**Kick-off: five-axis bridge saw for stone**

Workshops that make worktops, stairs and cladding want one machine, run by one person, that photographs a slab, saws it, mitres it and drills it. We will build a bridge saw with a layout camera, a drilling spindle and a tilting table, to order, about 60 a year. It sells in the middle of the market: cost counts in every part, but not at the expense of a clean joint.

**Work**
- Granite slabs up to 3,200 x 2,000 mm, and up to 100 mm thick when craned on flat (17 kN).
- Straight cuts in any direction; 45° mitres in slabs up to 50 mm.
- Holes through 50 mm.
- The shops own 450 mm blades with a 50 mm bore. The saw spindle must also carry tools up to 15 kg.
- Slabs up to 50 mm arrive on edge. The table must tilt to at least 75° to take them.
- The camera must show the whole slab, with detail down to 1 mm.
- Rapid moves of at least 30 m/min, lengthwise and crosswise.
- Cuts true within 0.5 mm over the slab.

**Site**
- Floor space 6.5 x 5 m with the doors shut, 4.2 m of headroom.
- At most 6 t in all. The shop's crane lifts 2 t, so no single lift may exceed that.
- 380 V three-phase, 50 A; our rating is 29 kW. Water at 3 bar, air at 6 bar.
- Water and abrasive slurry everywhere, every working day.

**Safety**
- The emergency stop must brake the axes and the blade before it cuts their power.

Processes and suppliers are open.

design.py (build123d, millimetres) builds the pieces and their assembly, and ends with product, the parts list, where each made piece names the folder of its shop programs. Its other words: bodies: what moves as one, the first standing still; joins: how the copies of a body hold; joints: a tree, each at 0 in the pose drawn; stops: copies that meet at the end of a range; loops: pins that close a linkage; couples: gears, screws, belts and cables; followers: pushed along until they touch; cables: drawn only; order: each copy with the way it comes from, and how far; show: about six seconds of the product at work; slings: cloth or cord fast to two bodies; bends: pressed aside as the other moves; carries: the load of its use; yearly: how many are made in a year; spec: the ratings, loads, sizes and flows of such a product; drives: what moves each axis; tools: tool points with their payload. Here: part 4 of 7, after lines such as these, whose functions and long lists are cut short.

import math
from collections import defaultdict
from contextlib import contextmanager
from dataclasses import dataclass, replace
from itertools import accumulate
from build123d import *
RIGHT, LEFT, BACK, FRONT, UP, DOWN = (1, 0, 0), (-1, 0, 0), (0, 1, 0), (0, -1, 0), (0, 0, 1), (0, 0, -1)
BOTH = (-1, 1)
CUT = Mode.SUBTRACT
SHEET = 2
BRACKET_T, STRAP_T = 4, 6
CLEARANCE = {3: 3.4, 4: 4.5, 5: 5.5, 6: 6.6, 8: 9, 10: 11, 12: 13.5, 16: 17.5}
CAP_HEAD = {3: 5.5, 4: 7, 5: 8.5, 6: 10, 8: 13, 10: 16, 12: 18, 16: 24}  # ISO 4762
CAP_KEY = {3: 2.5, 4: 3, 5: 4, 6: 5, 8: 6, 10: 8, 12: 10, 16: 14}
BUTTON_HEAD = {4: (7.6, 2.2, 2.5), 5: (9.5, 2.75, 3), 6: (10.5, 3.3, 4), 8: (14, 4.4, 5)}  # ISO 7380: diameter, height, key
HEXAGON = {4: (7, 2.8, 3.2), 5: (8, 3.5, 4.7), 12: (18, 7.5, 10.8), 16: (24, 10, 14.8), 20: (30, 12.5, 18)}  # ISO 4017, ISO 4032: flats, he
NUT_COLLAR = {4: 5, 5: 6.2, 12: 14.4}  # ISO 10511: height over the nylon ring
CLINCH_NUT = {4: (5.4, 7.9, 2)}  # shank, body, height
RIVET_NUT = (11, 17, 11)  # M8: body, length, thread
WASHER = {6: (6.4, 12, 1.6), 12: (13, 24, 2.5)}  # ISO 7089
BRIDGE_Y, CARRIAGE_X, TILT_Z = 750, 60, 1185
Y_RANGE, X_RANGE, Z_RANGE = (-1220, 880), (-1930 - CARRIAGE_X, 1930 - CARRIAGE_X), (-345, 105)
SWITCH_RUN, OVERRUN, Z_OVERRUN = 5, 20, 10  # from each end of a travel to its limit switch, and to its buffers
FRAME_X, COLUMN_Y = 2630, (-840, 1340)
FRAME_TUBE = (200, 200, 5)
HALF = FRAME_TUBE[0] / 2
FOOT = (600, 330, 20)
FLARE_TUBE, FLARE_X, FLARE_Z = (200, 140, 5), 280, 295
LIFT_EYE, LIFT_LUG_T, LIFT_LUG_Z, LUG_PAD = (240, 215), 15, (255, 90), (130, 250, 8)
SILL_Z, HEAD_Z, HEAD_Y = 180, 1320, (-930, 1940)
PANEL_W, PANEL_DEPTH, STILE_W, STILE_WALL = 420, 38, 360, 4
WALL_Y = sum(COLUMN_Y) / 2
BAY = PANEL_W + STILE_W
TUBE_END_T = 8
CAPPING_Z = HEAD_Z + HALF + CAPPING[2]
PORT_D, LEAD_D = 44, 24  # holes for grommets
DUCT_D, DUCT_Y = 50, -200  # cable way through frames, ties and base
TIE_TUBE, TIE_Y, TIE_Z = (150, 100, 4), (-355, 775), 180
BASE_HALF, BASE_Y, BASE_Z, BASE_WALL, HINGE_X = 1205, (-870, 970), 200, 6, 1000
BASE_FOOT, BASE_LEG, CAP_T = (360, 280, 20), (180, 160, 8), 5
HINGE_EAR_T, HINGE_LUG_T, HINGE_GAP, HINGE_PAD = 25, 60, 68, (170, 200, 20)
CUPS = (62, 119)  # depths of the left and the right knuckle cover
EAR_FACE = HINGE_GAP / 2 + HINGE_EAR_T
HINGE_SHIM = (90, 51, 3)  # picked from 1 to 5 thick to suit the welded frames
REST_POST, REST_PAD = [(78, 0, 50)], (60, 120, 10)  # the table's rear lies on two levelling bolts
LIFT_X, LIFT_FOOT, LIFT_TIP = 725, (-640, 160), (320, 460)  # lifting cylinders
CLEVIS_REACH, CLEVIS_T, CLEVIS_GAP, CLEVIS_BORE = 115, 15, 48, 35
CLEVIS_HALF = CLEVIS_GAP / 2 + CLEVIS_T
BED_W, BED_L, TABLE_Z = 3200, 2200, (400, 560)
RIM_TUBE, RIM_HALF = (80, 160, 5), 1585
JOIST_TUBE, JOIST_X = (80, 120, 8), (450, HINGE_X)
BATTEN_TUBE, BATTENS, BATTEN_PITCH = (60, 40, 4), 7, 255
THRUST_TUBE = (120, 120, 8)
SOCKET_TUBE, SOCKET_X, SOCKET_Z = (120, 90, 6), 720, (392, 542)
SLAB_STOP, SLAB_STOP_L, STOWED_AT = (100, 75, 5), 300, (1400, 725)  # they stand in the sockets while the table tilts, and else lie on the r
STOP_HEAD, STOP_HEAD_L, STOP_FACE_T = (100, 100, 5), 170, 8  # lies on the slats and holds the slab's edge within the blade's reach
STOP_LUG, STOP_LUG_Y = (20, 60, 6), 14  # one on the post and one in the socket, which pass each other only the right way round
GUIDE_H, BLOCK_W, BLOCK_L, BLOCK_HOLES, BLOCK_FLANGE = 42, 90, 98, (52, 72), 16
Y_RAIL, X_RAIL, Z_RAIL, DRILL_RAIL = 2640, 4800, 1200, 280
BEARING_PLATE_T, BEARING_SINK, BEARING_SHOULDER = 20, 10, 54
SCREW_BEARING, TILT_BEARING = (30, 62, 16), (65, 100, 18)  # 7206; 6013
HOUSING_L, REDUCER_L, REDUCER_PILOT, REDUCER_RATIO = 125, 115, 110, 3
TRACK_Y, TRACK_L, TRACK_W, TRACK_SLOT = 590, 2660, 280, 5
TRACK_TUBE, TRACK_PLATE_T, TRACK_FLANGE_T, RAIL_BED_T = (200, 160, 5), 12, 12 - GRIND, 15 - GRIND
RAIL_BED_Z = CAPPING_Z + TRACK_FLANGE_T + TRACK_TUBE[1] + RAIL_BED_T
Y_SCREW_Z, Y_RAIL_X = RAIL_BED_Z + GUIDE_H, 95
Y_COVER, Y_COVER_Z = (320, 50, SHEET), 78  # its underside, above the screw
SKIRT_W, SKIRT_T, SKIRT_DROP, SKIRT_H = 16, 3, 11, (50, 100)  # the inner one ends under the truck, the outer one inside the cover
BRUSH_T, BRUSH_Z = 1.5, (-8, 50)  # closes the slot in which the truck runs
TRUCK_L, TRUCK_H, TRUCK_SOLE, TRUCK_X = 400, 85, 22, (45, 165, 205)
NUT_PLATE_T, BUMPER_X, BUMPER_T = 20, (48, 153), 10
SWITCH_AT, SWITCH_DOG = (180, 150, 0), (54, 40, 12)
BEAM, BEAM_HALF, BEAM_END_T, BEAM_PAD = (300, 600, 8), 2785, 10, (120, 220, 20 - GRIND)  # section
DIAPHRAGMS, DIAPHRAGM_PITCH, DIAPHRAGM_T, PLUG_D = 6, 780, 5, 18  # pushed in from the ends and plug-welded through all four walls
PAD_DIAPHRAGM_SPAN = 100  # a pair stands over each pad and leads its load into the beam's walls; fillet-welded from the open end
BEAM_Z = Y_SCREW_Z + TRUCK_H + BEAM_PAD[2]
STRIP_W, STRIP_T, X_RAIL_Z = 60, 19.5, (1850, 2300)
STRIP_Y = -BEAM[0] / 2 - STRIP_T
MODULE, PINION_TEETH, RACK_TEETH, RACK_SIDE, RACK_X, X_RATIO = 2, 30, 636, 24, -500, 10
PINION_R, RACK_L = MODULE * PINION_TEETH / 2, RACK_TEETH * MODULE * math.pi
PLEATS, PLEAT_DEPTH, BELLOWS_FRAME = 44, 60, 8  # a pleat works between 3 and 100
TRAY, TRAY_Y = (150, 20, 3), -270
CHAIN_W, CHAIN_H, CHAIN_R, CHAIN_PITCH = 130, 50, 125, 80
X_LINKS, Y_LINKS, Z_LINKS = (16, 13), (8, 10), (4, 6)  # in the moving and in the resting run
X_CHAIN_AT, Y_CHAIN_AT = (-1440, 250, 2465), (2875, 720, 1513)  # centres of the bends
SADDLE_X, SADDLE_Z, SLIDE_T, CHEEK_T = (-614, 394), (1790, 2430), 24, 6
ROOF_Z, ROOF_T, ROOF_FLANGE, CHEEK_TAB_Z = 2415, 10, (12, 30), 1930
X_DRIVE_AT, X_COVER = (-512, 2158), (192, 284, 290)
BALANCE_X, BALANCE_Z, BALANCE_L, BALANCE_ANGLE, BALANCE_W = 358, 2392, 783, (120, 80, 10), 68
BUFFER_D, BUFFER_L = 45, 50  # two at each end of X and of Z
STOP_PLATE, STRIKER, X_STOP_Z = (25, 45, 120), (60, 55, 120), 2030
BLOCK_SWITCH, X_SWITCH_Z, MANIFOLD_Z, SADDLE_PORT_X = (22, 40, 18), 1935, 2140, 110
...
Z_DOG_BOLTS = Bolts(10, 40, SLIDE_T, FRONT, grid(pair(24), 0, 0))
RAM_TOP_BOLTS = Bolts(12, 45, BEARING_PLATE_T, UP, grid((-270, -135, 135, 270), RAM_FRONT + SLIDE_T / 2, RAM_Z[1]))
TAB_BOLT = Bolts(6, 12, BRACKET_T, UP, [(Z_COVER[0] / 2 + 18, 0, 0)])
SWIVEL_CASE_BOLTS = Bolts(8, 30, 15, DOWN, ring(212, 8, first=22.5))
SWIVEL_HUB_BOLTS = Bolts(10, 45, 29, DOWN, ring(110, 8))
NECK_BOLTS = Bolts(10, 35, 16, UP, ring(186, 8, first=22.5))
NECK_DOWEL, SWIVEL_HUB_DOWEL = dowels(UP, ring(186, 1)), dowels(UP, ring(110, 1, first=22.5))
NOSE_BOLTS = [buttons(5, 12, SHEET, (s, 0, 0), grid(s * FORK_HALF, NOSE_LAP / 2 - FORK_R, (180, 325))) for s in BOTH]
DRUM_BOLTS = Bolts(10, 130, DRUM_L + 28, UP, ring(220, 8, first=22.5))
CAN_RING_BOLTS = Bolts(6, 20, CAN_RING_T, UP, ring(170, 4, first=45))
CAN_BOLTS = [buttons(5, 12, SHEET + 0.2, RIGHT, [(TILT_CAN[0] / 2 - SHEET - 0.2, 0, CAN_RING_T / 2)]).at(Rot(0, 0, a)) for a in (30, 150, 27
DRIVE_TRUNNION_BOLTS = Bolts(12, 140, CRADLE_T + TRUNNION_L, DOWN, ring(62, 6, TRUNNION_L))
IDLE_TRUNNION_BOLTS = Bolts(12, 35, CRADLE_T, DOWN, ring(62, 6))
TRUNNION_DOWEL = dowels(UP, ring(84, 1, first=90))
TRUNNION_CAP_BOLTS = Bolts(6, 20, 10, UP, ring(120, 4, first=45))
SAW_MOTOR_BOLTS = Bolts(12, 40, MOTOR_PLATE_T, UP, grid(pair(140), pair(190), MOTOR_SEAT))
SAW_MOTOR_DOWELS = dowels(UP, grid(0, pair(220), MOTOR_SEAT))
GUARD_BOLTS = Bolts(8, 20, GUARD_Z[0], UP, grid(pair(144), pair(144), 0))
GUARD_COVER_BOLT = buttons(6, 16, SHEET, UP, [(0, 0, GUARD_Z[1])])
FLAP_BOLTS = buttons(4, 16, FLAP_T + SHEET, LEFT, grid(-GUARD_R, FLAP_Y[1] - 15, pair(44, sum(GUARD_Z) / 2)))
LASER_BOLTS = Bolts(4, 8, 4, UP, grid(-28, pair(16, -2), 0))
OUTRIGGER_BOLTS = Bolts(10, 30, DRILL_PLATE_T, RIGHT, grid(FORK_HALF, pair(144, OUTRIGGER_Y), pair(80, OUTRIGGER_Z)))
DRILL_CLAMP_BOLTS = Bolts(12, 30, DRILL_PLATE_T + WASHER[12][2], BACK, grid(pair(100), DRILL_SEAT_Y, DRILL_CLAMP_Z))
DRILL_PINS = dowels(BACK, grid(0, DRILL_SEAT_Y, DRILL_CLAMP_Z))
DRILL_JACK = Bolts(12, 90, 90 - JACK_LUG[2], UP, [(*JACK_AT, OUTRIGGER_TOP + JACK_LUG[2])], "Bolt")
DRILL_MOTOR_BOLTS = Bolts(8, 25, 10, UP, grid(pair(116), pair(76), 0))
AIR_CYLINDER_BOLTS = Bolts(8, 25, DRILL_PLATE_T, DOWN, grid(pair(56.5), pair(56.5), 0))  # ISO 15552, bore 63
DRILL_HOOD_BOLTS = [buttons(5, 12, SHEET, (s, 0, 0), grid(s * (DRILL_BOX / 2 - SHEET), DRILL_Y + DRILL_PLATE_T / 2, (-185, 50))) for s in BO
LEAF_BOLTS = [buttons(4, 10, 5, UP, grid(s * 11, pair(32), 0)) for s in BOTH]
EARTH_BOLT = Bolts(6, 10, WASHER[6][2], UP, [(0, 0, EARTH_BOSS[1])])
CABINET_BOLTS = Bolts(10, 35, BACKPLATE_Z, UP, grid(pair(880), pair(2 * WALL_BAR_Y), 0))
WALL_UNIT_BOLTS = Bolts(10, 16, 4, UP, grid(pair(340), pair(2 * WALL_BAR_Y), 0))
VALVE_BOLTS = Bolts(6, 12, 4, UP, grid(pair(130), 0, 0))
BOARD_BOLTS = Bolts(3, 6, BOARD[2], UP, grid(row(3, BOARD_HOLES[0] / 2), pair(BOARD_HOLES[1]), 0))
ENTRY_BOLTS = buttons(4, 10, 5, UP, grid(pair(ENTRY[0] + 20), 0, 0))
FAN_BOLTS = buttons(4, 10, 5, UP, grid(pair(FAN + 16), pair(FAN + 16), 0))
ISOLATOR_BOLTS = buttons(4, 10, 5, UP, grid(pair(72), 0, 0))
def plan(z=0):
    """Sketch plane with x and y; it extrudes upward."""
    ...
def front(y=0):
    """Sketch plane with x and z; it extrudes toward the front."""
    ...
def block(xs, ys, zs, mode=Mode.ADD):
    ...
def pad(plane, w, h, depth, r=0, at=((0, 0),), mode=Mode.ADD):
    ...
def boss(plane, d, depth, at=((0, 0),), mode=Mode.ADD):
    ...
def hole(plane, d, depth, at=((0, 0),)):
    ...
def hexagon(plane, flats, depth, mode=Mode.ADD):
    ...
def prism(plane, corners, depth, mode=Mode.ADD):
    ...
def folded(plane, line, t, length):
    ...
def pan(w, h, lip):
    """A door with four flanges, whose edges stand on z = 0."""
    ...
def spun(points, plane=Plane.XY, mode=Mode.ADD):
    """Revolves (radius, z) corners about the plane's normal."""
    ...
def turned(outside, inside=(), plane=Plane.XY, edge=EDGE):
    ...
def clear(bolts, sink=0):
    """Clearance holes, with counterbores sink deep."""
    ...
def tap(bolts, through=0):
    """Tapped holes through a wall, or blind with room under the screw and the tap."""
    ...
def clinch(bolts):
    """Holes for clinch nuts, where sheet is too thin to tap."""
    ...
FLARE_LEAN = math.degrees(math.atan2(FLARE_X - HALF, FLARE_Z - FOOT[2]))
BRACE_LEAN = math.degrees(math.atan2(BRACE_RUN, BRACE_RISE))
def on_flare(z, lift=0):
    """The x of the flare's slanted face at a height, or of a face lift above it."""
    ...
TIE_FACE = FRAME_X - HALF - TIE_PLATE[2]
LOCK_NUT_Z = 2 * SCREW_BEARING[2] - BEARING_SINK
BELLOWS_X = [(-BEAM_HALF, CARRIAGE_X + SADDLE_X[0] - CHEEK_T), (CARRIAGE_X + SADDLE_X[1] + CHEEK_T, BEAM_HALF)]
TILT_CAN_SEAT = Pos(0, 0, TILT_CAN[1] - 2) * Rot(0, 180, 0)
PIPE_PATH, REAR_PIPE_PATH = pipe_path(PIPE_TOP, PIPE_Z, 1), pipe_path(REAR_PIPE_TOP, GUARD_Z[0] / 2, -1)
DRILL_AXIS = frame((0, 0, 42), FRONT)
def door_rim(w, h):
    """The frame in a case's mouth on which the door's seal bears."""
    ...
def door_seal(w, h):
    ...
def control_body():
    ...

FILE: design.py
def make_joystick():
    with BuildPart() as p:
        control_body()
        turned([(18, 6, 18), (7, 18, 52), (15, 52, 68)], edge=2)
    return p.part


def make_stop_button():
    with BuildPart() as p:
        control_body()
        spun([(0, 6), (9, 6), (9, 18), (20, 18), (20, 32, 8), (0, 32)])
    return p.part


def make_ring_nut():
    with BuildPart() as p:
        hexagon(plan(), 27, 6)
        hole(plan(), BUTTON_D, 6)
    return p.part


def make_keyboard():
    with BuildPart() as p:
        pad(plan(), 320, 94, 14, r=8)
        pad(plan(14), 17, 14, 5, at=grid(row(15, 20), row(5, 17), 0))
    return p.part


def make_mouse():
    with BuildPart() as p:
        pad(plan(), 92, 56, 30, r=26)
        fillet(p.edges().group_by(Axis.Z)[-1], 20)
    return p.part


# ---------------------------------------------------------------- cabinet and services
CABINET_DOOR = Pos(0, 0, CABINET[2] + 1)


def make_cabinet_wrap():
    w, h, depth = CABINET
    with BuildPart() as p:
        folded(front(h / 2 - SHEET), [(-w / 2, depth), (-w / 2, 0), (w / 2, 0), (w / 2, depth)], SHEET, h - 2 * SHEET)
        clear(CABINET_BOLTS)
        for catch in CABINET_CATCHES:
            clinch(LEAF_BOLTS[0].at(catch))
    return p.part


def make_cabinet_end():
    w, _, depth = CABINET
    with BuildPart() as p:
        prism(plan(), [(-w / 2, -ENTRY_Z, 2 * SHEET), (w / 2, -ENTRY_Z, 2 * SHEET), (w / 2, depth - ENTRY_Z), (-w / 2, depth - ENTRY_Z)], -SHEET)
        pad(plan(), *ENTRY, -SHEET, r=10, mode=CUT)
        clinch(ENTRY_BOLTS)
    return p.part


def make_cable_entry():
    with BuildPart() as p:  # the rubber inserts that seal and grip each cable are left out
        pad(plan(), ENTRY[0] + 40, ENTRY[1] + 24, ENTRY_BOLTS.grip, r=8)
        pad(plan(), ENTRY[0] - 4, ENTRY[1] - 4, ENTRY_BOLTS.grip, r=8, mode=CUT)
        clear(ENTRY_BOLTS)
    return p.part


def make_cabinet_door():
    with BuildPart() as p:
        pan(*CABINET[:2], DOOR_LIP)
        pad(plan(DOOR_LIP), FAN, FAN, -SHEET, r=4, at=[fan.position for fan in FANS], mode=CUT)
        hole(Plane(ISOLATOR), 56, -SHEET)
        clinch(FAN_BOLTS.at(*FANS))
        clinch(ISOLATOR_BOLTS.at(ISOLATOR))
        for catch in CABINET_CATCHES:
            clinch(LEAF_BOLTS[1].at(CABINET_DOOR.inverse() * catch))
    return p.part


def make_cabinet_rim():
    return door_rim(*CABINET[:2])


def make_cabinet_seal():
    return door_seal(*CABINET[:2])


def make_earth_boss():
    with BuildPart() as p:
        boss(plan(), *EARTH_BOSS)
        tap(EARTH_BOLT, EARTH_BOSS[1])
    return p.part


def make_filter_fan():
    with BuildPart() as p:
        pad(plan(), FAN + 32, FAN + 32, FAN_BOLTS.grip, r=6)
        pad(plan(-45), FAN - 2, FAN - 2, 59, r=5)
        hole(plan(-45), FAN - 10, 50)
        pad(plan(), FAN - 20, 14, 14, at=grid(0, row(10, 20), 0), mode=CUT)
        clear(FAN_BOLTS)
    return p.part


def make_isolator():
    with BuildPart() as p:  # with its shaft to the handle on the door
        add(make_switchgear("Isolator"))
        pad(plan(), 8, 8, CABINET[2] + 14 - BACKPLATE_Z)
    return p.part


def make_isolator_handle():
    with BuildPart() as p:
        pad(plan(), 88, 88, ISOLATOR_BOLTS.grip, r=6)
        turned([(54, -28, 18)], [(20, -28, -14)])
        pad(plan(18), 14, 64, 20, r=5)
        clear(ISOLATOR_BOLTS)
    return p.part


def make_backplate():
    with BuildPart() as p:
        pad(plan(), *BACKPLATE[:2], -BACKPLATE[2], r=8)
        clear(CABINET_BOLTS.at(Pos(0, 0, -BACKPLATE_Z)))
        hole(plan(), 4.2, -BACKPLATE[2], BOARD_BOLTS.at(Pos(*BOARD_AT)).points)
        for name, (*_, places) in SWITCHGEAR.items():
            tap(switchgear_bolts(name).at(*[Pos(*q) for q in places]), BACKPLATE[2])
    return p.part


def make_backplate_spacer():
    with BuildPart() as p:
        boss(plan(), SPACER[0], BACKPLATE_GAP)
        hole(plan(), SPACER[0] - 2 * SPACER[1], BACKPLATE_GAP)
    return p.part


def make_switchgear(name):
    """A case on two lugs, with a terminal ledge above and below and a small sunk field in its front."""
    w, h, depth, _ = SWITCHGEAR[name]
    with BuildPart() as p:
        pad(plan(), min(w, 60), h + 40, 4, r=4)
        pad(plan(), w, h, depth - 20)
        pad(plan(), w, h - 36, depth)
        pad(plan(depth), w * 0.6, h * 0.15, -1, at=[(0, h * 0.1)], mode=CUT)
        clear(switchgear_bolts(name))
    return p.part


def make_interface_board():
    with BuildPart() as p:
        pad(plan(), *BOARD)
        hole(plan(), 3.2, BOARD[2], BOARD_BOLTS.points)
    return p.part


def make_standoff():
    with BuildPart() as p:
        boss(plan(), 4.2, STANDOFF)
        hole(plan(), BOARD_BOLTS.d, STANDOFF)
    return p.part


def wall_plate():
    pad(plan(), 380, 2 * WALL_BAR_Y + 40, WALL_UNIT_BOLTS.grip, r=10)
    clear(WALL_UNIT_BOLTS)


def make_power_pack():
    with BuildPart() as p:  # tank, motor and valve block
        wall_plate()
        pad(plan(), 360, 270, 270, r=15, at=[(0, -155)])
        turned([(170, 20, 40), (150, 40, 290)], plane=Plane((-70, -40, 140), z_dir=BACK), edge=6)
        block((50, 150), (-20, 110), (90, 190))
    return p.part


def make_chiller():
    with BuildPart() as p:
        wall_plate()
        pad(plan(), 370, 570, 300, r=12)
        pad(plan(300), 290, 12, -6, at=grid(0, row(12, 28), 0), mode=CUT)
    return p.part


def make_service_valve():
    with BuildPart() as p:  # body, coil and pressure switch
        pad(plan(), 150, 44, VALVE_BOLTS.grip, r=5)
        pad(plan(), 100, 40, 50, r=4)
        boss(plan(50), 34, 45, grid(pair(50), 0, 0))
        clear(VALVE_BOLTS)
    return p.part


# ---------------------------------------------------------------- screws and nuts
def make_screw(d, length):
    with BuildPart() as p:
        boss(plan(), d, -length)
        boss(plan(), CAP_HEAD[d], d)
        hexagon(plan(d), CAP_KEY[d], -0.55 * d, CUT)
    return p.part


def make_button_screw(d, length):
    head, height, key = BUTTON_HEAD[d]
    with BuildPart() as p:
        spun([(0, -length), (d / 2, -length), (d / 2, 0), (head / 2, 0), (head / 2, 0.15 * height), (0.45 * head, 0.4 * height), (0.22 * head, height), (0, height)])
        hexagon(plan(height), key, -0.6 * height, CUT)
    return p.part


def make_bolt(d, length):
    with BuildPart() as p:
        boss(plan(), d, -length)
        hexagon(plan(), *HEXAGON[d][:2])
    return p.part


def make_nut(d):
    flats, _, height = HEXAGON[d]
    with BuildPart() as p:
        hexagon(plan(), flats, height)
        boss(plan(), 0.9 * flats, NUT_COLLAR[d])
        hole(plan(), d, NUT_COLLAR[d])
    return p.part


def make_plain_nut(d):
    flats, _, height = HEXAGON[d]
    with BuildPart() as p:
        hexagon(plan(), flats, height)
        hole(plan(), d, height)
    return p.part


def make_clinch_nut(d):
    shank, body, height = CLINCH_NUT[d]
    with BuildPart() as p:
        turned([(shank, -0.9, 0), (body, 0, height)], [(d, -0.9, height)], edge=0)
    return p.part


def make_rivet_nut():
    body, length, threaded = RIVET_NUT
    with BuildPart() as p:  # its flush head and the bulge behind the wall are left out
        turned([(body, -length, 0)], [(SLAT_BOLT.d, -length, threaded - length), (CLEARANCE[SLAT_BOLT.d], threaded - length, 0)], edge=0)
    return p.part


def make_washer(d):
    inside, outside, t = WASHER[d]
    with BuildPart() as p:
        boss(plan(), outside, t)
        hole(plan(), inside, t)
    return p.part


def make_dowel(d, length):
    with BuildPart() as p:
        turned([(d, 0, length)], edge=d / 10)
    return p.part


# ---------------------------------------------------------------- places, joins and order of assembly
PLACES, BODIES, JOINS, ORDER, ROLES = defaultdict(list), {"frame": []}, [], [], {}
BENCH = [(ORDER, "frame")]  # the steps being written, and the body that they add to


def along(place, way=UP):
    return [round(v, 6) for v in (place * Pos(way)).position - place.position]


def copies(piece, places, body=None):
    first = len(PLACES[piece])
    PLACES[piece] += [places] if isinstance(places, Location) else list(places)
    names = [f"{piece}-{k + 1}" for k in range(first, len(PLACES[piece]))]
    BODIES.setdefault(body or BENCH[-1][1], []).extend(names)
    return names


def step(names, way=None, travel=0, then=None):
    """Puts copies in from a way; then is a move, or a list of moves, from there further out."""
    further = then and (then if isinstance(then[0], tuple) else [then])
    move = {"path": [[v * travel for v in way], *further]} if then else {"from": list(way), "travel": travel} if way else {}
    BENCH[-1][0].append({"put": names, **move})
    return names


def join(kind, these, *others):
    """Joins two rows of copies in turn; one of the shorter row serves several of the longer."""
    for those in others:
        count = max(len(these), len(those))
        JOINS.extend([these[k * len(these) // count], those[k * len(those) // count], kind] for k in range(count))


def put(piece, places, way=None, travel=0, weld=(), body=None, then=None):
    names = step(copies(piece, places, body), way, travel, then)
    join("weld", names, *weld)  # MIG fillets; TIG on sheet and stainless steel
    return names


def screw(bolts, *places, body=None, singly=False, out=2, aside=None, then=None):
    """Drives a pattern of screws, from out beyond their length. With aside, each comes from so much further off the pattern's middle in x and y; then moves them all further out."""
    placed = bolts.at(*places)  # on the moving links, with thread locker
    seats = placed.seats(bolts.grip)
    for k, batch in enumerate(seats if singly or aside else [seats]):
        then = along(places[0], (bolts.points[k][0] * aside[0], bolts.points[k][1] * aside[1], 0)) if aside else then
        put(f"{bolts.kind} M{bolts.d}x{bolts.length}", batch, placed.way, bolts.length + out, body=body, then=then)


@contextmanager
def on(body):
    BENCH.append((BENCH[-1][0], body))
    yield
    BENCH.pop()


@contextmanager
def group(name, way=None, travel=0, body=None, then=None):
    BENCH.append(([], body or BENCH[-1][1]))
    yield
    steps = BENCH.pop()[0]
    BENCH[-1][0].append({"group": name, "steps": steps})
    step(["@" + name], way, travel, then)


def press_nuts(bolts, sheet, *places):
    bolts = bolts.at(*places)
    join("press", put(f"Clinch nut M{bolts.d}", [seat * Rot(180, 0, 0) for seat in bolts.seats(-SHEET)], [-v for v in bolts.way], 25), sheet)


def fit_jacks(bolts, *places, body=None):
    """Levelling bolts, each with its lock nut."""
    put(f"Plain nut M{bolts.d}", bolts.at(*places).seats(), UP, 30)
    screw(bolts, *places, body=body, singly=True)


def press_dowels(pins, into, place, side=1):
    """Presses dowels into a piece, from along their way (side 1) or from against it."""
    pins = pins.at(place)
    names = put(f"Dowel {pins.d}x{pins.length}", pins.seats(-pins.grip), [side * v for v in pins.way], 30)
    join("press", names, into)
    return names


def fit_anchors(places):
    put("Chain anchor", places, along(places[0]), 60)
    screw(ANCHOR_BOLTS, *places, out=40)
    put("Nut M5", [seat * Rot(180, 0, 0) for seat in ANCHOR_BOLTS.at(*places).seats()], along(places[0], DOWN), 30)


def fit_grommet(d, wall, face, into, travel=25):
    join("snap", put(f"Grommet {d}x{wall}", face, along(face), travel), into)


def fit_earth(at):
    put("Washer M6", EARTH_BOLT.at(at).seats(), along(at), 25)
    screw(EARTH_BOLT, at, out=25)


def put_reducer(axis, at, output, way=None, piece="Reducer"):
    case, out, sun = copies(f"{piece} case", at), copies(f"{piece} output", at, output), copies(f"{piece} input", at, f"{axis} rotor")
    step(case + out + sun, way, 200)
    ROLES[axis, "reducer"] = sun + out
    return out


def fit_servo(axis, at, piece="Servo", bolts=SERVO_BOLTS):
    ROLES[axis, "motor"] = step(copies(piece, at) + copies(f"{piece} rotor", at, f"{axis} rotor"), along(at), 120)
    screw(bolts, at, singly=True)
    join("clamp", ROLES[axis, "reducer"][:1], ROLES[axis, "motor"][1:])


def fit_bearing(kind, at, way, inner):
    return step(copies(f"{kind} outer ring", at) + copies(f"{kind} inner ring", at, inner), way, 120)


def fit_fixed_end(kind, at, shaft):
    """Two angular contact bearings, back to back, and their lock nut."""
    for k in range(2):
        fit_bearing(kind, at * Pos(0, 0, k * SCREW_BEARING[2] - BEARING_SINK), along(at), shaft)
    put("Lock nut", at * Pos(0, 0, LOCK_NUT_Z), along(at), 80, body=shaft)


def fit_screw_drive(axis, at, motor):
    shaft, way = f"{axis} screw", along(at)
    fit_fixed_end("Thrust", at, shaft)
    put("Screw housing", at, way, 100)
    screw(HOUSING_BOLTS, at, aside=(0.4, 0.4))
    coupling = put("Coupling", at, way, 120, body=shaft)
    join("clamp", coupling, ROLES[axis, "screw"][:1], put_reducer(axis, at * Pos(0, 0, HOUSING_L), shaft, way))
    screw(REDUCER_BOLTS, at * Pos(0, 0, HOUSING_L), aside=(0.7, 0.7))
    fit_servo(axis, at * Pos(0, 0, HOUSING_L + REDUCER_L), motor)


def clevis_ears(at, x_dir):
    return [frame((s * LIFT_X + x, *at), RIGHT, x_dir) for s in BOTH for x in (-CLEVIS_HALF, CLEVIS_GAP / 2)]


def fit_clevis_pins(at):
    pins = [frame((s * LIFT_X, *at), RIGHT, BACK) for s in BOTH]
    put("Clevis pin", pins, LEFT, 85)
    put("Pin washer", CLEVIS_BOLT.at(*pins).seats(), RIGHT, 30)
    screw(CLEVIS_BOLT, *pins)


def tie_faces(s):
    return [frame((s * TIE_FACE, y, TIE_Z), (-s, 0, 0), BACK) for y in TIE_Y]


HANDS = ("left", "right")
LIFT_WAY = (Vector(0, *LIFT_TIP) - Vector(0, *LIFT_FOOT)).normalized()
LIFTS = [frame((s * LIFT_X, *LIFT_FOOT), LIFT_WAY) for s in BOTH]


def build_base():
    with group("base"):
        first = put("Base beam", Pos(0, BASE_Y[0], BASE_Z))
        runners = put("Base runner", [Pos(s * HINGE_X, 0, BASE_Z) for s in BOTH], BACK, 100, [first])
        second = put("Base beam", Pos(0, BASE_Y[1], BASE_Z), BACK, 100, [runners])
        feet = [Pos(s * HINGE_X, y, 0) * turn for y, turn in zip(BASE_Y, INWARD) for s in BOTH]
        legs = put("Base leg", [at * Pos(0, 0, BASE_FOOT[2]) for at in feet], DOWN, 50, [first + second])
        put("Base foot", feet, DOWN, 50, [legs])
        put("Hinge ear", [at * Pos(0, 0, z) for at in HINGES for z in (-EAR_FACE, HINGE_GAP / 2)], FRONT, 100, [first])
        pads = put("Clevis pad", [frame((s * LIFT_X, BASE_Y[0] + HALF, BASE_Z), BACK) for s in BOTH], UP, 250, [first])
        put("Clevis ear", clevis_ears(LIFT_FOOT, FRONT), UP, 250, [pads])
        put("Switch stand", TABLE_SWITCHES, UP, 50, [runners[1:] + first])
        rests = [Pos(s * HINGE_X, BASE_Y[1], BASE_Z + HALF) for s in BOTH]
        put("Rest post", rests, UP, 50, [second])
        for s, runner in zip(BOTH, runners):
            put("Base cap", [frame((s * BASE_HALF, y, BASE_Z), (s, 0, 0), BACK) for y in BASE_Y], (s, 0, 0), 50, [first + second])
            ties = ROLES[HANDS[s > 0], "ties"] = put("Tie", tie_faces(s), (s, 0, 0), 200, [[runner]])
            put("Tie flange", tie_faces(s), (s, 0, 0), 50, [ties])
    fit_jacks(BASE_JACKS, *feet)
    for s, runner in zip(BOTH, runners):
        fit_grommet(DUCT_D, FRAME_TUBE[2], frame((s * (HINGE_X - HALF), TIE_Y[0], TIE_Z), (-s, 0, 0), BACK), [runner])
    put("Limit switch", TABLE_SWITCHES, UP, 100)
    screw(SWITCH_BOLTS, *TABLE_SWITCHES)
    for s, hand in zip(BOTH, HANDS):
        stowed = frame((s * STOWED_AT[0] + SLAB_STOP_L / 2, STOWED_AT[1], TIE_Z + (TIE_TUBE[1] + SLAB_STOP[0]) / 2), LEFT, UP)
        crank = stowed * frame((0, SLAB_STOP[1] / 2, SLAB_STOP_L - STOP_HEAD[1] / 2), BACK)
        with group(f"{hand} slab stop", UP, 150):
            post = put("Slab stop", stowed)
            head = put("Stop head", crank, BACK, 50, [post])
            put("Stop face", crank * Pos(0, 0, STOP_HEAD_L), BACK, 50, [head])
            put("Stop lug", stowed * frame((SLAB_STOP[0] / 2, STOP_LUG_Y, STOP_LUG[1] / 2), RIGHT, BACK), UP, 50, [post])
        join("rests", post, ROLES[hand, "ties"][1:])
    fit_jacks(REST_BOLT, *rests)
    for hand, at in zip(HANDS, LIFTS):
        ROLES[hand, "lift"] = step(copies("Lift barrel", at, f"{hand} lift barrel") + copies("Lift rod", at, f"{hand} lift rod"), UP, 500)
    fit_clevis_pins(LIFT_FOOT)


def build_table():
    low, high = TABLE_Z
    middle, rim_y = (low + high) / 2, SLAT_Y[-1]
    with group("table frame", UP, 500, "table"):
        first = put("Table rim", Pos(0, -rim_y, middle))
        sides = put("Table side", [Pos(s * (RIM_HALF - RIM_TUBE[0] / 2), 0, middle) for s in BOTH], BACK, 100, [first])
        joists = put("Joist", [Pos(s * x, 0, low + JOIST_TUBE[1] / 2) for s in BOTH for x in JOIST_X], UP, 200, [first])
        second = put("Table rim", Pos(0, rim_y, middle), BACK, 100, [sides, joists])
        thrust = put("Thrust tube", [Pos(s * LIFT_X, LIFT_TIP[0] + CLEVIS_REACH + THRUST_TUBE[0] / 2, LIFT_TIP[1]) for s in BOTH], UP, 200, [joists])
        put("Clevis ear", clevis_ears(LIFT_TIP, BACK), UP, 200, [thrust])
        for y in row(BATTENS, BATTEN_PITCH):
            put("Batten" if y else "Middle batten", Pos(0, y, high - BATTEN_TUBE[1] / 2), UP, 100, [sides, joists])
        for s in BOTH:
            put("Rim cap", [frame((s * RIM_HALF, y, middle), (s, 0, 0), BACK) for y in (-rim_y, rim_y)], (s, 0, 0), 50, [first + second])
        mouths = [Pos(s * SOCKET_X, -(BED_L + SOCKET_TUBE[1]) / 2, SOCKET_Z[1]) for s in BOTH]
        sockets = put("Stop socket", [at * Pos(0, 0, SOCKET_Z[0] - SOCKET_Z[1]) for at in mouths], FRONT, 50, [first])
        put("Stop lug", [at * frame((SOCKET_TUBE[0] / 2 - SOCKET_TUBE[2], -STOP_LUG_Y, -STOP_LUG[1] / 2), LEFT, BACK) for at in mouths], UP, 100, [sockets])
        put("Rest pad", [Pos(s * HINGE_X, BASE_Y[1] - 20, low - REST_PAD[2]) for s in BOTH], DOWN, 50, [joists[1::2]])
        pads = put("Hinge pad", [Pos(s * HINGE_X, (HINGE_PAD[1] - BED_L) / 2, low - HINGE_PAD[2]) for s in BOTH], DOWN, 50, [first, joists[1::2]])
        lugs = put("Hinge lug", HINGES, DOWN, 50, [pads])
        for s in BOTH:
            join("press", put("Hinge bush", [at * frame((0, 0, 0), (0, 0, s)) for at in HINGES], (s, 0, 0), 50), lugs)
        put("Grease nipple", NIPPLE_STUD.at(*HINGES).seats(), FRONT, 30)
        for y, tube in zip(SLAT_Y, (first, ["Middle batten-1"], second)):
            join("crimp", put("Rivet nut", [Pos(x, y, high) for x in SLAT_X], UP, 30), tube)
    put("Hinge shim", [at * Pos(0, 0, z) for at in HINGES for z in (-HINGE_GAP / 2, HINGE_GAP / 2 - HINGE_SHIM[2])], FRONT, 250)
    put("Hinge pin", HINGES, RIGHT, 200)
    keepers = [at * Pos(0, 0, EAR_FACE) for at in HINGES]
    put("Pin keeper", keepers, FRONT, 250)
    screw(KEEPER_BOLTS, *keepers)
    for piece, depth, bolt in zip(("Short knuckle cover", "Long knuckle cover"), CUPS, CUP_BOLTS):
        s = bolt.way[2]
        put(piece, [at * frame((0, 0, s * (EAR_FACE + depth)), (0, 0, -s)) for at in HINGES], (s, 0, 0), depth + 10)
        screw(bolt, *HINGES)
    with on("table"):
        fit_clevis_pins(LIFT_TIP)
        ROLES["slats"] = put("Slat", [Pos(x, 0, high) for x in SLAT_X], UP, 100)
        screw(SLAT_BOLT, *[Pos(q) for q in grid(SLAT_X, SLAT_Y, high)])


def build_side_frame(s, side):
    inward, outward, hand = (-s, 0, 0), (s, 0, 0), HANDS[s > 0]
    feet = [side * Pos(0, y, 0) * turn for y, turn in zip(COLUMN_Y, INWARD)]
    ends = [side * frame((0, y, HEAD_Z), way) for y, way in zip(HEAD_Y, (FRONT, BACK))]
    with group(f"{hand} side frame", outward, 500):
        sill = put("Sill tube", side * Pos(0, WALL_Y, SILL_Z))
        columns = put("Column", [side * Pos(0, y, FOOT[2]) for y in COLUMN_Y], outward, 250, [sill])
        plates = put("Foot plate", feet, DOWN, 50, [columns])
        stiles = put("Stile", [side * Pos(0, y, SILL_Z + HALF) for y in pair(BAY, WALL_Y)], outward, 450, [sill])
        head = put("Head tube", side * Pos(0, 0, HEAD_Z), UP, 100, [columns, stiles])
        put("Brace", side * Pos(0, HEAD_Y[1] - 20, HEAD_Z - HALF) * Rot(180 - BRACE_LEAN, 0, 0), outward, 450, [head, columns[1:]])
        for t in BOTH:
            put("Wall panel", [side * frame((t * (HALF - PANEL_DEPTH - SHEET), WALL_Y + y, (SILL_Z + HEAD_Z) / 2), (t, 0, 0), BACK) for y in row(3, BAY)], (t, 0, 0), 300, [sill, head])
            flares = put("Flare", [side * Pos(t * FLARE_X, y, FOOT[2]) * Rot(0, 0, 90 * t) * Rot(-FLARE_LEAN, 0, 0) for y in COLUMN_Y], (t, 0, 0), 250, [columns, plates])
            if t != s:
                z, (out, up) = sum(LIFT_LUG_Z) / 2, polar(1, FLARE_LEAN)
                pads = put("Lug pad", [side * frame((t * on_flare(z), y, z), (t * out, 0, up), BACK) for y in COLUMN_Y], inward, 250, [flares])
                put("Lifting lug", [side * frame((t * LIFT_EYE[0], y, LIFT_EYE[1]), UP, inward) for y in COLUMN_Y], inward, 250, [pads])
        for at in ends:
            put("Tube end", at, along(at), 100, [head])
        put("Tie pad", tie_faces(s), inward, 250, [sill])
        if s > 0:
            put("Wall bar", [WALL * Pos(0, y) for y in pair(2 * WALL_BAR_Y)], outward, 250)
            join("weld", ["Wall bar-1"], columns, stiles)
            join("weld", ["Wall bar-2"], head)
            put("Earth boss", FRAME_EARTH, outward, 250, [sill])
            put("Post shelf", Pos(POST_AT), outward, 250, [head])
            put("Y trough", Y_TROUGH_SEAT, outward, 250, [head])
        put("Capping plate", side * Pos(0, TRACK_Y, CAPPING_Z), UP, 50, [head])
    screw(TIE_BOLTS, *tie_faces(s), singly=True, out=250)
    fit_jacks(FOOT_JACKS, *feet)
    if s > 0:
        fit_anchors(Y_ANCHORS)
    for at in ends:
        cap = put("Tube cap", at, along(at), 100)
        screw(TUBE_CAP_BOLTS, at)
        fit_grommet(PORT_D, SHEET, at * Pos(0, 0, TUBE_END_T + SHEET), cap)
    fit_grommet(DUCT_D, FRAME_TUBE[2], side * frame((s * HALF, TIE_Y[0], TIE_Z), outward, BACK), sill)

def fit_manifold(at):
    put("Oil manifold", at, along(at), 100)
    screw(MANIFOLD_BOLTS, at)


def on_truck(truck, y, t):
    """The place of a plate, t thick, that stands across a truck's end from y outward."""
    return Pos(0, y + math.copysign(t / 2, y)) * truck * Pos(0, t / 2)


def build_track(hand, track, truck, blocks, drive, tail):
    axis, inward = f"Y {hand}", along(truck, RIGHT)
    with group(f"{hand} track", UP, 300):
        flange = put("Track flange", track * Pos(0, 0, CAPPING_Z - RAIL_BED_Z))
        tube = put("Track tube", track * Pos(0, 0, -RAIL_BED_T - TRACK_TUBE[1] / 2), UP, 50, [flange])
        ends = [put("Track end", at, along(at), 50, [tube, flange])[0] for at in (drive, tail)]
        if hand == "left":
            trips = [y + s * (SWITCH_RUN + SWITCH_DOG[1] / 2) for y, s in zip(Y_RANGE, BOTH)]
            put("Switch dog", [Pos(0, y, 0) * truck * Pos(HALF + SWITCH_DOG[0] / 2, SWITCH_AT[1], -100) for y in trips], RIGHT, 100, [tube])
        bed = put("Rail bed", track, UP, 50, [tube, ends])
        for piece, turn in zip(("Inner skirt", "Outer skirt"), INWARD):  # stitched on once the bed is ground
            put(piece, track * turn * frame((TRACK_W / 2 + SKIRT_W, 0, -SKIRT_DROP), UP, BACK), along(track * turn, RIGHT), 50, [bed])
    screw(TRACK_BOLTS, track * Pos(0, 0, CAPPING_Z - RAIL_BED_Z), aside=(1, 0))
    put("Y rail", track * Y_RAIL_SEAT, UP, 200)
    screw(rail_bolts(Y_RAIL), track * Y_RAIL_SEAT)
    with on("bridge"):
        for seat in blocks:
            put("Guide block", truck * seat, BACK, 1400)
        ROLES[axis, "truck"] = put("Truck", truck, UP, 200)
        screw(block_bolts().at(*blocks), truck)
        fit_manifold(truck * TRUCK_MANIFOLD)
        put("Nut plate", on_truck(truck, TRUCK_L / 2, NUT_PLATE_T), UP, 200)
        for s, bolts in zip(BOTH, (BUMPER_BOLTS, NUT_PLATE_BOLTS)):
            put("Bumper plate", on_truck(truck, s * (TRUCK_L / 2 + bolts.grip - BUMPER_T), BUMPER_T), UP, 200)
            screw(replace(bolts.at(truck), way=(0, s, 0)), Pos(0, s * TRUCK_L / 2))
        nut = Pos(truck.position) * frame((0, TRUCK_L / 2 + NUT_PLATE_T, 0), BACK)
        ROLES[axis, "screw"] = step(copies("Y ball screw", drive, f"{axis} screw") + copies("Y ball nut", nut), BACK, 3200)
        screw(NUT_BOLTS, nut)
    for at in (drive, tail):
        put("Bearing plate", at, along(at), 500)
        screw(TRACK_END_BOLTS, at, aside=(1, 0))
        put("Y buffer", [seat for seat in BUFFER_STUDS.at(at).seats() if abs(seat.position.X) < FRAME_X], along(at, DOWN), 30)
    fit_screw_drive(axis, drive, "Servo")
    put("Tail shim", tail * Pos(0, 0, -BEARING_SINK), BACK, 80, body=f"{axis} screw")
    fit_fixed_end("Tail", tail, f"{axis} screw")  # fixed at both ends and stretched, against whirling
    put("Bearing cap", tail, BACK, 50)
    screw(HOUSING_BOLTS, tail)
    with group(f"{hand} cover with brush", UP, 200):
        cover = put("Y cover", frame((drive.position.X, TRACK_Y, Y_SCREW_Z + Y_COVER_Z + SHEET), DOWN, FRONT))
        lip = Vector(drive.position.X, 0, Y_SCREW_Z) + Vector(inward) * (Y_COVER[0] / 2 - SHEET - BRUSH_T / 2)
        ROLES[axis, "brush"] = put("Y brush", Pos(lip), DOWN, 50)
        join("glue", ROLES[axis, "brush"], cover)
    with group(f"{hand} motor box", UP, 250):
        box = put("Motor box", drive)
        put("Cover tab", [drive * at for at in MOTOR_BOX_TABS], BACK, 50, [box])
    screw(TAB_BOLT.at(*MOTOR_BOX_TABS), drive)
    screw(Y_COVER_BOLTS, drive, tail)
    screw(MOTOR_BOX_BOLTS, drive)


X_RAIL_SEATS = [BRIDGE * frame((0, STRIP_Y, z), FRONT) for z in X_RAIL_Z]
RACK_SEAT = BRIDGE * frame((RACK_X, STRIP_Y, X_DRIVE_AT[1] + PINION_R), FRONT)
BEAM_ENDS = [BRIDGE * Pos(x, 0, 0) for x in (-BEAM_HALF - BEAM_END_T, BEAM_HALF)]


def build_bridge():
    with group("bridge beam", UP, 400):
        beam = put("Beam", BRIDGE * Pos(0, 0, BEAM_Z + BEAM[1] / 2))
        pads = [truck * TRUCK_TOP for truck in TRUCKS]
        over_pads = [x for at in pads for x in pair(PAD_DIAPHRAGM_SPAN, at.position.X)]
        for x in sorted(row(DIAPHRAGMS, DIAPHRAGM_PITCH) + over_pads, key=abs):
            put("Diaphragm", BRIDGE * Pos(x, 0, BEAM_Z + BEAM[1] / 2), RIGHT if x > 0 else LEFT, BEAM_HALF - abs(x) + 20, [beam])
        put("Beam pad", pads, DOWN, 50, [beam])
        put("Rail strip", X_RAIL_SEATS, FRONT, 50, [beam])
        put("Rack strip", RACK_SEAT, FRONT, 50, [beam])
        stops = [BRIDGE * Pos(0, -BEAM[0] / 2, X_STOP_Z) * Rot(0, a, 0) * Pos(X_RANGE[1] + CARRIAGE_X + STRIKER[0] / 2 + OVERRUN + BUFFER_L, 0, 0) for a in (0, 180)]
        put("Stop plate", stops, FRONT, 80, [beam])
        trips = [CARRIAGE_X + x + s * (SWITCH_RUN + SWITCH_DOG[0] / 2) for x, s in zip(X_RANGE, BOTH)]
        put("Switch dog", [BRIDGE * Pos(x, -(BEAM[0] + SWITCH_DOG[1]) / 2, X_SWITCH_Z - BLOCK_SWITCH[1] / 2) for x in trips], FRONT, 80, [beam])
        put("Bellows tray", BRIDGE * Pos(0, TRAY_Y, BEAM_Z - TRAY[2]), DOWN, 80, [beam])
        put("X trough", X_TROUGH_SEAT, BACK, 50, [beam])
        ends = [put("Beam end", at, (s, 0, 0), 50, [beam])[0] for s, at in zip(BOTH, BEAM_ENDS)]
        put("Y chain arm", BRIDGE * Pos(BEAM_HALF + BEAM_END_T, 0, Y_CHAIN_AT[2] + CHAIN_R - CHAIN_H / 2 - STRAP_T), RIGHT, 50, [ends[1:]])
    screw(BRIDGE_BOLTS, *[truck * TRUCK_TOP for truck in TRUCKS])
    for at in stops:
        put("Buffer", STOP_STUDS.at(at).seats(), along(at, LEFT), 30)
    put("Limit switch", TRUCKS[0] * Pos(SWITCH_AT), RIGHT, 200)
    screw(SWITCH_BOLTS, TRUCKS[0] * Pos(SWITCH_AT))
    put("X rail", X_RAIL_SEATS, FRONT, 200)
    screw(rail_bolts(X_RAIL), *X_RAIL_SEATS)
    ROLES["rack"] = put("Rack", RACK_SEAT, FRONT, 200)
    screw(RACK_BOLTS, RACK_SEAT)
    put("Oiler", BEAM_ENDS[1] * OILER, RIGHT, 300)
    screw(OILER_BOLTS, BEAM_ENDS[1] * OILER)
    fit_anchors(X_ANCHORS)
    put("Y chain", BRIDGE * Y_CHAIN, UP, 45, then=(300, 0, 0))
    screw(chain_bolts(Y_LINKS), BRIDGE * Y_CHAIN)


def build_saddle():
    at = CARRIAGE
    put("Saddle", at)
    with group("saddle hood", BACK, 100):
        roof = put("Saddle roof", at * Pos(0, 0, ROOF_Z))
        flange = put("Roof flange", at, FRONT, 50, [roof])
        for s, x, tab in zip(BOTH, (SADDLE_X[0] - CHEEK_T, SADDLE_X[1]), CHEEK_TABS):
            cheek = put("Saddle cheek", at * Pos(x, 0, 0), (s, 0, 0), 50, [flange, roof])
            put("Cover tab", at * tab, BACK, 50, [cheek])
        put("X chain arm", at * Pos(0, 0, ROOF_Z), UP, 100, [roof])
        put("Chain mast", MAST_SEAT, UP, 200, [roof])
        fit_anchors(Z_ANCHORS)
    screw(ROOF_BOLTS, at)
    screw(TAB_BOLT.at(*CHEEK_TABS), at)
    put("Striker", at * STRIKER_SEAT, BACK, 80)
    screw(STRIKER_BOLTS, at * STRIKER_SEAT)
    stops = [at * stop for stop in Z_STOPS]
    put("Stop block", stops, FRONT, 80)
    screw(Z_STOP_BOLTS, *stops)
    for studs in Z_STOP_STUDS:
        put("Buffer", studs.at(*stops).seats(), studs.way, 30)
    put("Block switch", at * X_SWITCH, BACK, 80)
    screw(BLOCK_SWITCH_BOLTS, at * X_SWITCH)
    for seat in Z_SWITCHES:
        put("Switch spacer", at * seat, FRONT, 100)
        put("Block switch", at * seat * Pos(0, 0, SWITCH_SPACER[2]), FRONT, 100)
        screw(Z_SWITCH_BOLTS, at * seat)
    for seat in (X_MANIFOLD, Z_MANIFOLD):
        fit_manifold(at * seat)
    put("Block pad", [at * seat for seat in Z_BLOCKS], FRONT, 100)


def build_ram_slide():
    """On the bench, while the saddle's back is free: the blocks are tightened on their rails, and the nut block once the screw has set it in line."""
    at = CARRIAGE
    with group("ram slide", FRONT, 200):
        plate = put("Ram plate", at)
        foot = put("Ram foot", at * SWIVEL, FRONT, 50, [plate])
        webs = put("Ram gusset", [at * Pos(s * WEB_X, RAM_FRONT, 0) for s in BOTH], FRONT, 350, [plate, foot])
        put("Ram face", at * Pos(0, RAM_FRONT, 0), FRONT, 100, [webs])
        ROLES["loom bracket"] = put("Loom bracket", RAM_GLAND, FRONT, 100, [plate])
        put("Cover strip", [at * COVER * place for place in COVER_STRIPS], FRONT, 350, [plate])
        lugs = [at * Pos(0, BALANCE_Y, 0) * turn * Pos((RAM_W + LUG_TUBE[0]) / 2, 0, 0) for turn in INWARD]
        tubes = put("Ram lug", [lug * Pos(0, 0, LUG_Z[0]) for lug in lugs], BACK, 100, [plate])
        put("Lug cap", [lug * Pos(0, 0, LUG_Z[1]) for lug in lugs], BACK, 100, [tubes])
        put("Z rail", [at * seat for seat in Z_RAILS], BACK, 100)
        screw(rail_bolts(Z_RAIL).at(*Z_RAILS), at)
        for way, seats in ((DOWN, Z_BLOCKS[::2]), (UP, Z_BLOCKS[1::2])):
            put("Guide block", [at * seat for seat in seats], way, 700, body="carriage")
        put("Ram dog", [at * dog for dog in Z_DOGS], BACK, 100)
        screw(Z_DOG_BOLTS.at(*Z_DOGS), at, out=250)
    screw(Z_BLOCK_BOLTS, at, body="carriage")
    with group("Z screw with nut block", UP, 1000, "carriage"):
        put("Nut block", at * Z_NUT)
        ROLES["Z", "screw"] = step(copies("Z ball screw", at * Z_DRIVE, "Z screw") + copies("Z ball nut", at * Z_NUT), UP, 320)
        screw(NUT_BOLTS, at * Z_NUT)
    with group("ram top", UP, 200):
        top = put("Ram top", at * Pos(0, 0, RAM_TOP))
        put("Z chain tab", at * Z_CHAIN, BACK, 50, [top])
    screw(RAM_TOP_BOLTS, at)
    fit_screw_drive("Z", at * Z_DRIVE, "Brake servo")
    screw(NUT_BLOCK_BOLTS, at * Z_NUT, body="carriage")


def build_carriage():
    at = CARRIAGE
    for s, seats in zip(BOTH, (X_BLOCKS[:2], X_BLOCKS[2:])):
        put("Guide block", [at * seat for seat in seats], (s, 0, 0), X_RAIL / 2 - 200, then=(0, -200, 0))
    with group("saddle with ram", FRONT, 600):
        build_saddle()
        with on("ram"):
            build_ram_slide()
    screw(X_BLOCK_BOLTS, at, out=150)  # they lie beside the ram, so saddle and ram come off as one
    drive = at * X_DRIVE
    with group("X gearhead", FRONT, 200):
        output = put_reducer("X", drive, "X pinion", piece="X reducer")
        join("clamp", put("Pinion", drive, BACK, 80, body="X pinion"), output)
    screw(REDUCER_BOLTS, drive, aside=(0.7, 0.7))
    fit_servo("X", drive * Pos(0, 0, REDUCER_L) * INWARD[1])
    put("X chain", at * X_CHAIN, UP, 45, then=(0, 300, 0))
    screw(chain_bolts(X_LINKS), at * X_CHAIN)
    for s, piece, span in zip(BOTH, ("Left bellows", "Right bellows"), BELLOWS_X):
        put(piece, BRIDGE * Pos(span[0], 0, 0), UP, 800)
        inner, outer = span[::s]
        screw(bellows_bolts(inner, (-s, 0, 0)), BRIDGE)
        for seat in bellows_bolts(outer, (-s, 0, 0)).at(BRIDGE).seats(BELLOWS_FRAME):
            put("Nut M5", seat, UP if seat.position.Z > ROOF_Z else FRONT, 60, body="bridge")
        screw(bellows_bolts(outer, (s, 0, 0), BEAM_END_T), BRIDGE, body="bridge")
    with group("X motor cover", FRONT, 350):
        wrap = put("X cover wrap", drive)
        for s in BOTH:
            put("X cover side", drive * Pos(s * (X_COVER[0] - SHEET) / 2, 0, 0), (s, 0, 0), 50, [wrap])
    screw(X_COVER_BOLTS, drive)
    fit_grommet(PORT_D, SHEET, drive * X_PORT, wrap)


def build_ram():
    at = CARRIAGE
    with group("Z motor hood", UP, 450):
        hood = put("Z motor cover", at * Z_DRIVE)
        put("Z cover lid", at * Z_DRIVE * Pos(0, 0, Z_COVER_H), UP, 50, [hood])
        put("Cover tab", [at * Z_DRIVE * turn for turn in INWARD], DOWN, 50, [hood])
    screw(TAB_BOLT, *[at * Z_DRIVE * turn for turn in INWARD])
    put("Z chain", at * Z_CHAIN, UP, 500)
    screw(chain_bolts(Z_LINKS), at * Z_CHAIN)
    balancers = [at * place for place in BALANCERS]
    with on("carriage"):
        for s, place in zip(BOTH, balancers):
            put("Balance bracket", place, FRONT, 200)
            screw(BALANCE_SEAT_BOLTS, place)
            step(copies("Balance barrel", place) + copies("Balance rod", place, "ram"), UP, 1300)
        screw(BALANCE_BOLTS, *balancers)
    put("Nut M12", [place * frame((0, 0, LUG_Z[1] - BALANCE_Z), DOWN) for place in balancers], DOWN, 250)
    motor = at * SWIVEL * Pos(SWIVEL_MOTOR_AT)
    ROLES["C", "reducer"] = copies("Swivel input", motor, "C rotor") + copies("Swivel output", at * SWIVEL, "fork")
    step(copies("Swivel case", at * SWIVEL) + ROLES["C", "reducer"], UP, 60, then=(0, -400, 0))
    screw(SWIVEL_CASE_BOLTS, at * SWIVEL, out=100)
    fit_servo("C", motor * INWARD[1])
    join("press", put("Loom gland", RAM_GLAND, UP, 40), ROLES["loom bracket"])


def build_fork():
    neck = HEAD * Pos(0, 0, FORK_TOP)
    with group("fork with neck", DOWN, 60):
        press_dowels(NECK_DOWEL, put("Fork", HEAD), neck)
        press_dowels(SWIVEL_HUB_DOWEL, put("Neck", neck, UP, 50), neck * Pos(0, 0, NECK[1][1][1]))
        screw(NECK_BOLTS, neck)
    screw(SWIVEL_HUB_BOLTS, neck * Pos(0, 0, NECK[1][1][1]), out=100)
    join("press", put("Loom gland", NECK_GLAND, DOWN, 60), ["Neck-1"])
    left, right = (HEAD * cheek for cheek in CRADLE_CHEEKS)
    with on("cradle"):
        with group("cradle frame", DOWN, 250):
            plate = put("Motor plate", HEAD)
            for cheek in (left, right):
                put("Cradle cheek", cheek, along(cheek), 50, [plate])
            press_dowels(SAW_MOTOR_DOWELS, plate, HEAD)
        with group("trunnion with dowels", LEFT, 100):
            trunnion = put("Drive trunnion", left)
            for s, z in zip(BOTH, (0, TRUNNION_L)):
                press_dowels(TRUNNION_DOWEL, trunnion, left * Pos(0, 0, z), s)
        trunnion = put("Idle trunnion", right, RIGHT, 100)
        screw(IDLE_TRUNNION_BOLTS, right)
    rings = fit_bearing("Tilt", right * Pos(0, 0, IDLE_TRUNNION[-1][1]), RIGHT, "cradle")
    join("press", rings[1:], trunnion)
    put("Trunnion cap", HEAD * RIGHT_LEG, RIGHT, 50)
    screw(TRUNNION_CAP_BOLTS, HEAD * RIGHT_LEG)
    drive = HEAD * TILT_DRIVE
    drum = put("Tilt drum", HEAD * LEFT_LEG, LEFT, 100)
    join("press", put("Tilt seal", HEAD * LEFT_LEG, LEFT, 100), drum)
    ROLES["A", "reducer"] = copies("Tilt input", drive, "A rotor") + copies("Tilt output", drive, "cradle")
    step(copies("Tilt case", drive) + ROLES["A", "reducer"], LEFT, 100)
    screw(DRUM_BOLTS, HEAD * LEFT_LEG, out=100)
    screw(DRIVE_TRUNNION_BOLTS, left, body="cradle")
    can_ring = drive * Pos(0, 0, TILT_FLANGE)
    put("Can ring", can_ring, LEFT, 50)
    screw(CAN_RING_BOLTS, can_ring, singly=True)
    fit_servo("A", drive * Pos(0, 0, TILT_MOTOR_Z) * INWARD[1], "Tilt servo", TILT_SERVO_BOLTS)
    put("Tilt can", can_ring * TILT_CAN_SEAT, LEFT, 250)
    for bolt in CAN_BOLTS:
        screw(bolt, can_ring)


def build_saw():
    at = HEAD * SPINDLE
    ROLES["saw"] = step(copies("Saw motor", at) + copies("Saw arbor", at, "blade"), DOWN, 260)
    screw(SAW_MOTOR_BOLTS, HEAD)
    put("Nose cover", HEAD, FRONT, 200, body="fork")
    for bolts in NOSE_BOLTS:
        screw(bolts, HEAD, body="fork")
    posts = [at * Pos(*q) for q in GUARD_POSTS]
    with group("guard", FRONT, 150):
        back = put("Guard back", at)
        put("Guard post", posts, FRONT, 50, [back])
        put("Rear water pipe", at, FRONT, 100, [back])
        press_nuts(FLAP_BOLTS, put("Guard band", at, FRONT, 100, [back]), at)
    screw(GUARD_BOLTS, at)
    with on("blade"):
        put("Arbor key", at, RIGHT, 15, then=(0, -120, 0))
        put("Inner flange", at, FRONT, 120)
        put("Blade", at * Pos(0, 0, BLADE_Z), FRONT, 120)
        put("Outer flange", at, FRONT, 120)
        put("Arbor nut", at, FRONT, 60)
    with group("guard cover with pipe", FRONT, 60):
        cover = put("Guard cover", at)
        put("Water pipe", at, BACK, 100, [cover])
    screw(GUARD_COVER_BOLT, *posts)
    put("Splash flap", at, LEFT, 150)
    put("Flap strip", at, LEFT, 150)
    screw(FLAP_BOLTS, at)
    put("Line laser", at * Pos(LASER_AT), FRONT, 120)
    screw(LASER_BOLTS, at * Pos(LASER_AT))
    put("Ball valve", at * frame(PIPE_PATH[0], BACK), UP, 100)


DRILL = HEAD * Pos(DRILL_X, 0, 0)
DRILL_SHELF = DRILL * Pos(0, DRILL_ROD_Y, DRILL_Z[1])
DRILL_FACE = DRILL * frame((0, DRILL_Y - GUIDE_H - DRILL_SLIDE[2], DRILL_SLIDE_Z), FRONT)


def build_drill():
    with group("drill bracket", RIGHT, 200, "fork"):
        flange = put("Outrigger flange", HEAD)
        tube = put("Outrigger", HEAD * Pos(FORK_HALF + DRILL_PLATE_T, OUTRIGGER_Y, OUTRIGGER_Z), RIGHT, 50, [flange])
        put("Drill seat", DRILL, FRONT, 80, [tube])
    screw(OUTRIGGER_BOLTS, HEAD, body="fork", singly=True, out=400)
    with group("drill frame", FRONT, 20, then=(300, 0, 0)):
        plate = put("Drill plate", DRILL)
        put("Jack lug", DRILL, UP, 50, [plate])
        shelf = put("Drill shelf", DRILL_SHELF, FRONT, 80, [plate])
        put("Drill jet", DRILL_SHELF, DOWN, 50, [shelf])
        ROLES["drill pins"] = press_dowels(DRILL_PINS, plate, DRILL)
        fit_grommet(LEAD_D, DRILL_PLATE_T, DRILL_SHELF * SHELF_PORT, shelf)
    put("Washer M12", DRILL_CLAMP_BOLTS.at(DRILL).seats(DRILL_PLATE_T), BACK, 30)
    screw(DRILL_CLAMP_BOLTS, DRILL)  # without thread locker: they are slackened to set the height
    fit_jacks(DRILL_JACK, DRILL, body="drill jack")
    with on("fork"):  # the lower switch sees the lug when the unit is down, the upper one when it is up
        stack = DRILL * DRILL_SWITCHES
        put("Block switch", stack, UP, 100)
        put("Switch spacer", stack * Pos(0, 0, BLOCK_SWITCH[2]), UP, 100)
        put("Block switch", stack * Pos(0, 0, BLOCK_SWITCH[2] + SWITCH_SPACER[2]), UP, 100)
        screw(DRILL_SWITCH_BOLTS, stack)
    put("Drill rail", DRILL * DRILL_GUIDE, FRONT, 250)
    screw(rail_bolts(DRILL_RAIL), DRILL * DRILL_GUIDE)
    ROLES["air"] = step(copies("Air barrel", DRILL_SHELF) + copies("Air rod", DRILL_SHELF, "drill slide"), UP, 80, then=(0, -400, 0))
    screw(AIR_CYLINDER_BOLTS, DRILL_SHELF)
    with on("drill slide"):
        seat = DRILL * frame((0, DRILL_Y, DRILL_SLIDE_Z), FRONT, UP)
        put("Guide block", seat, DOWN, 270)
        put("Drill slide", DRILL_FACE, DOWN, 30, then=(0, -400, 0))
        screw(block_bolts(30, DRILL_SLIDE[2] - 12), seat)
        ROLES["drill"] = step(copies("Drill motor", DRILL_FACE) + copies("Drill rotor", DRILL_FACE * DRILL_AXIS, "drill rotor"), FRONT, 200)
        screw(DRILL_MOTOR_BOLTS, DRILL_FACE)
    join("clamp", ROLES["drill"][1:], put("Finger bit", DRILL_FACE * DRILL_AXIS, DOWN, 100, body="drill rotor"))
    with group("drill box", DOWN, 330, then=(0, -600, 0)):
        hood = put("Drill hood", DRILL)
        put("Drill hood side", DRILL, RIGHT, 50, [hood])
        hinges = [DRILL * at for at in DRILL_HINGES]
        press_nuts(LEAF_BOLTS[0], hood, *hinges)
        with group("drill door with nuts", FRONT, 50, "drill door"):
            press_nuts(LEAF_BOLTS[1], put("Drill door", DRILL), *hinges)
        hang_door("drill door", hinges)
    for bolts in DRILL_HOOD_BOLTS:
        screw(bolts, DRILL)


def hang_door(door, places):
    """Two hinges, then the latches if there are any."""
    for pieces, seats in ((("Hinge leaf", "Hinge wing"), places[:2]), (("Door latch", "Latch keeper"), places[2:])):
        for at in seats:
            ROLES.setdefault(door, step(copies(pieces[0], at) + copies(pieces[1], at, door), along(at), 50))
            screw(LEAF_BOLTS[0], at)
            screw(LEAF_BOLTS[1], at, body=door)


def catch_nuts(k, sheet, catches):
    for places in (catches[:2], catches[2:]):
        press_nuts(LEAF_BOLTS[k], sheet, *places)
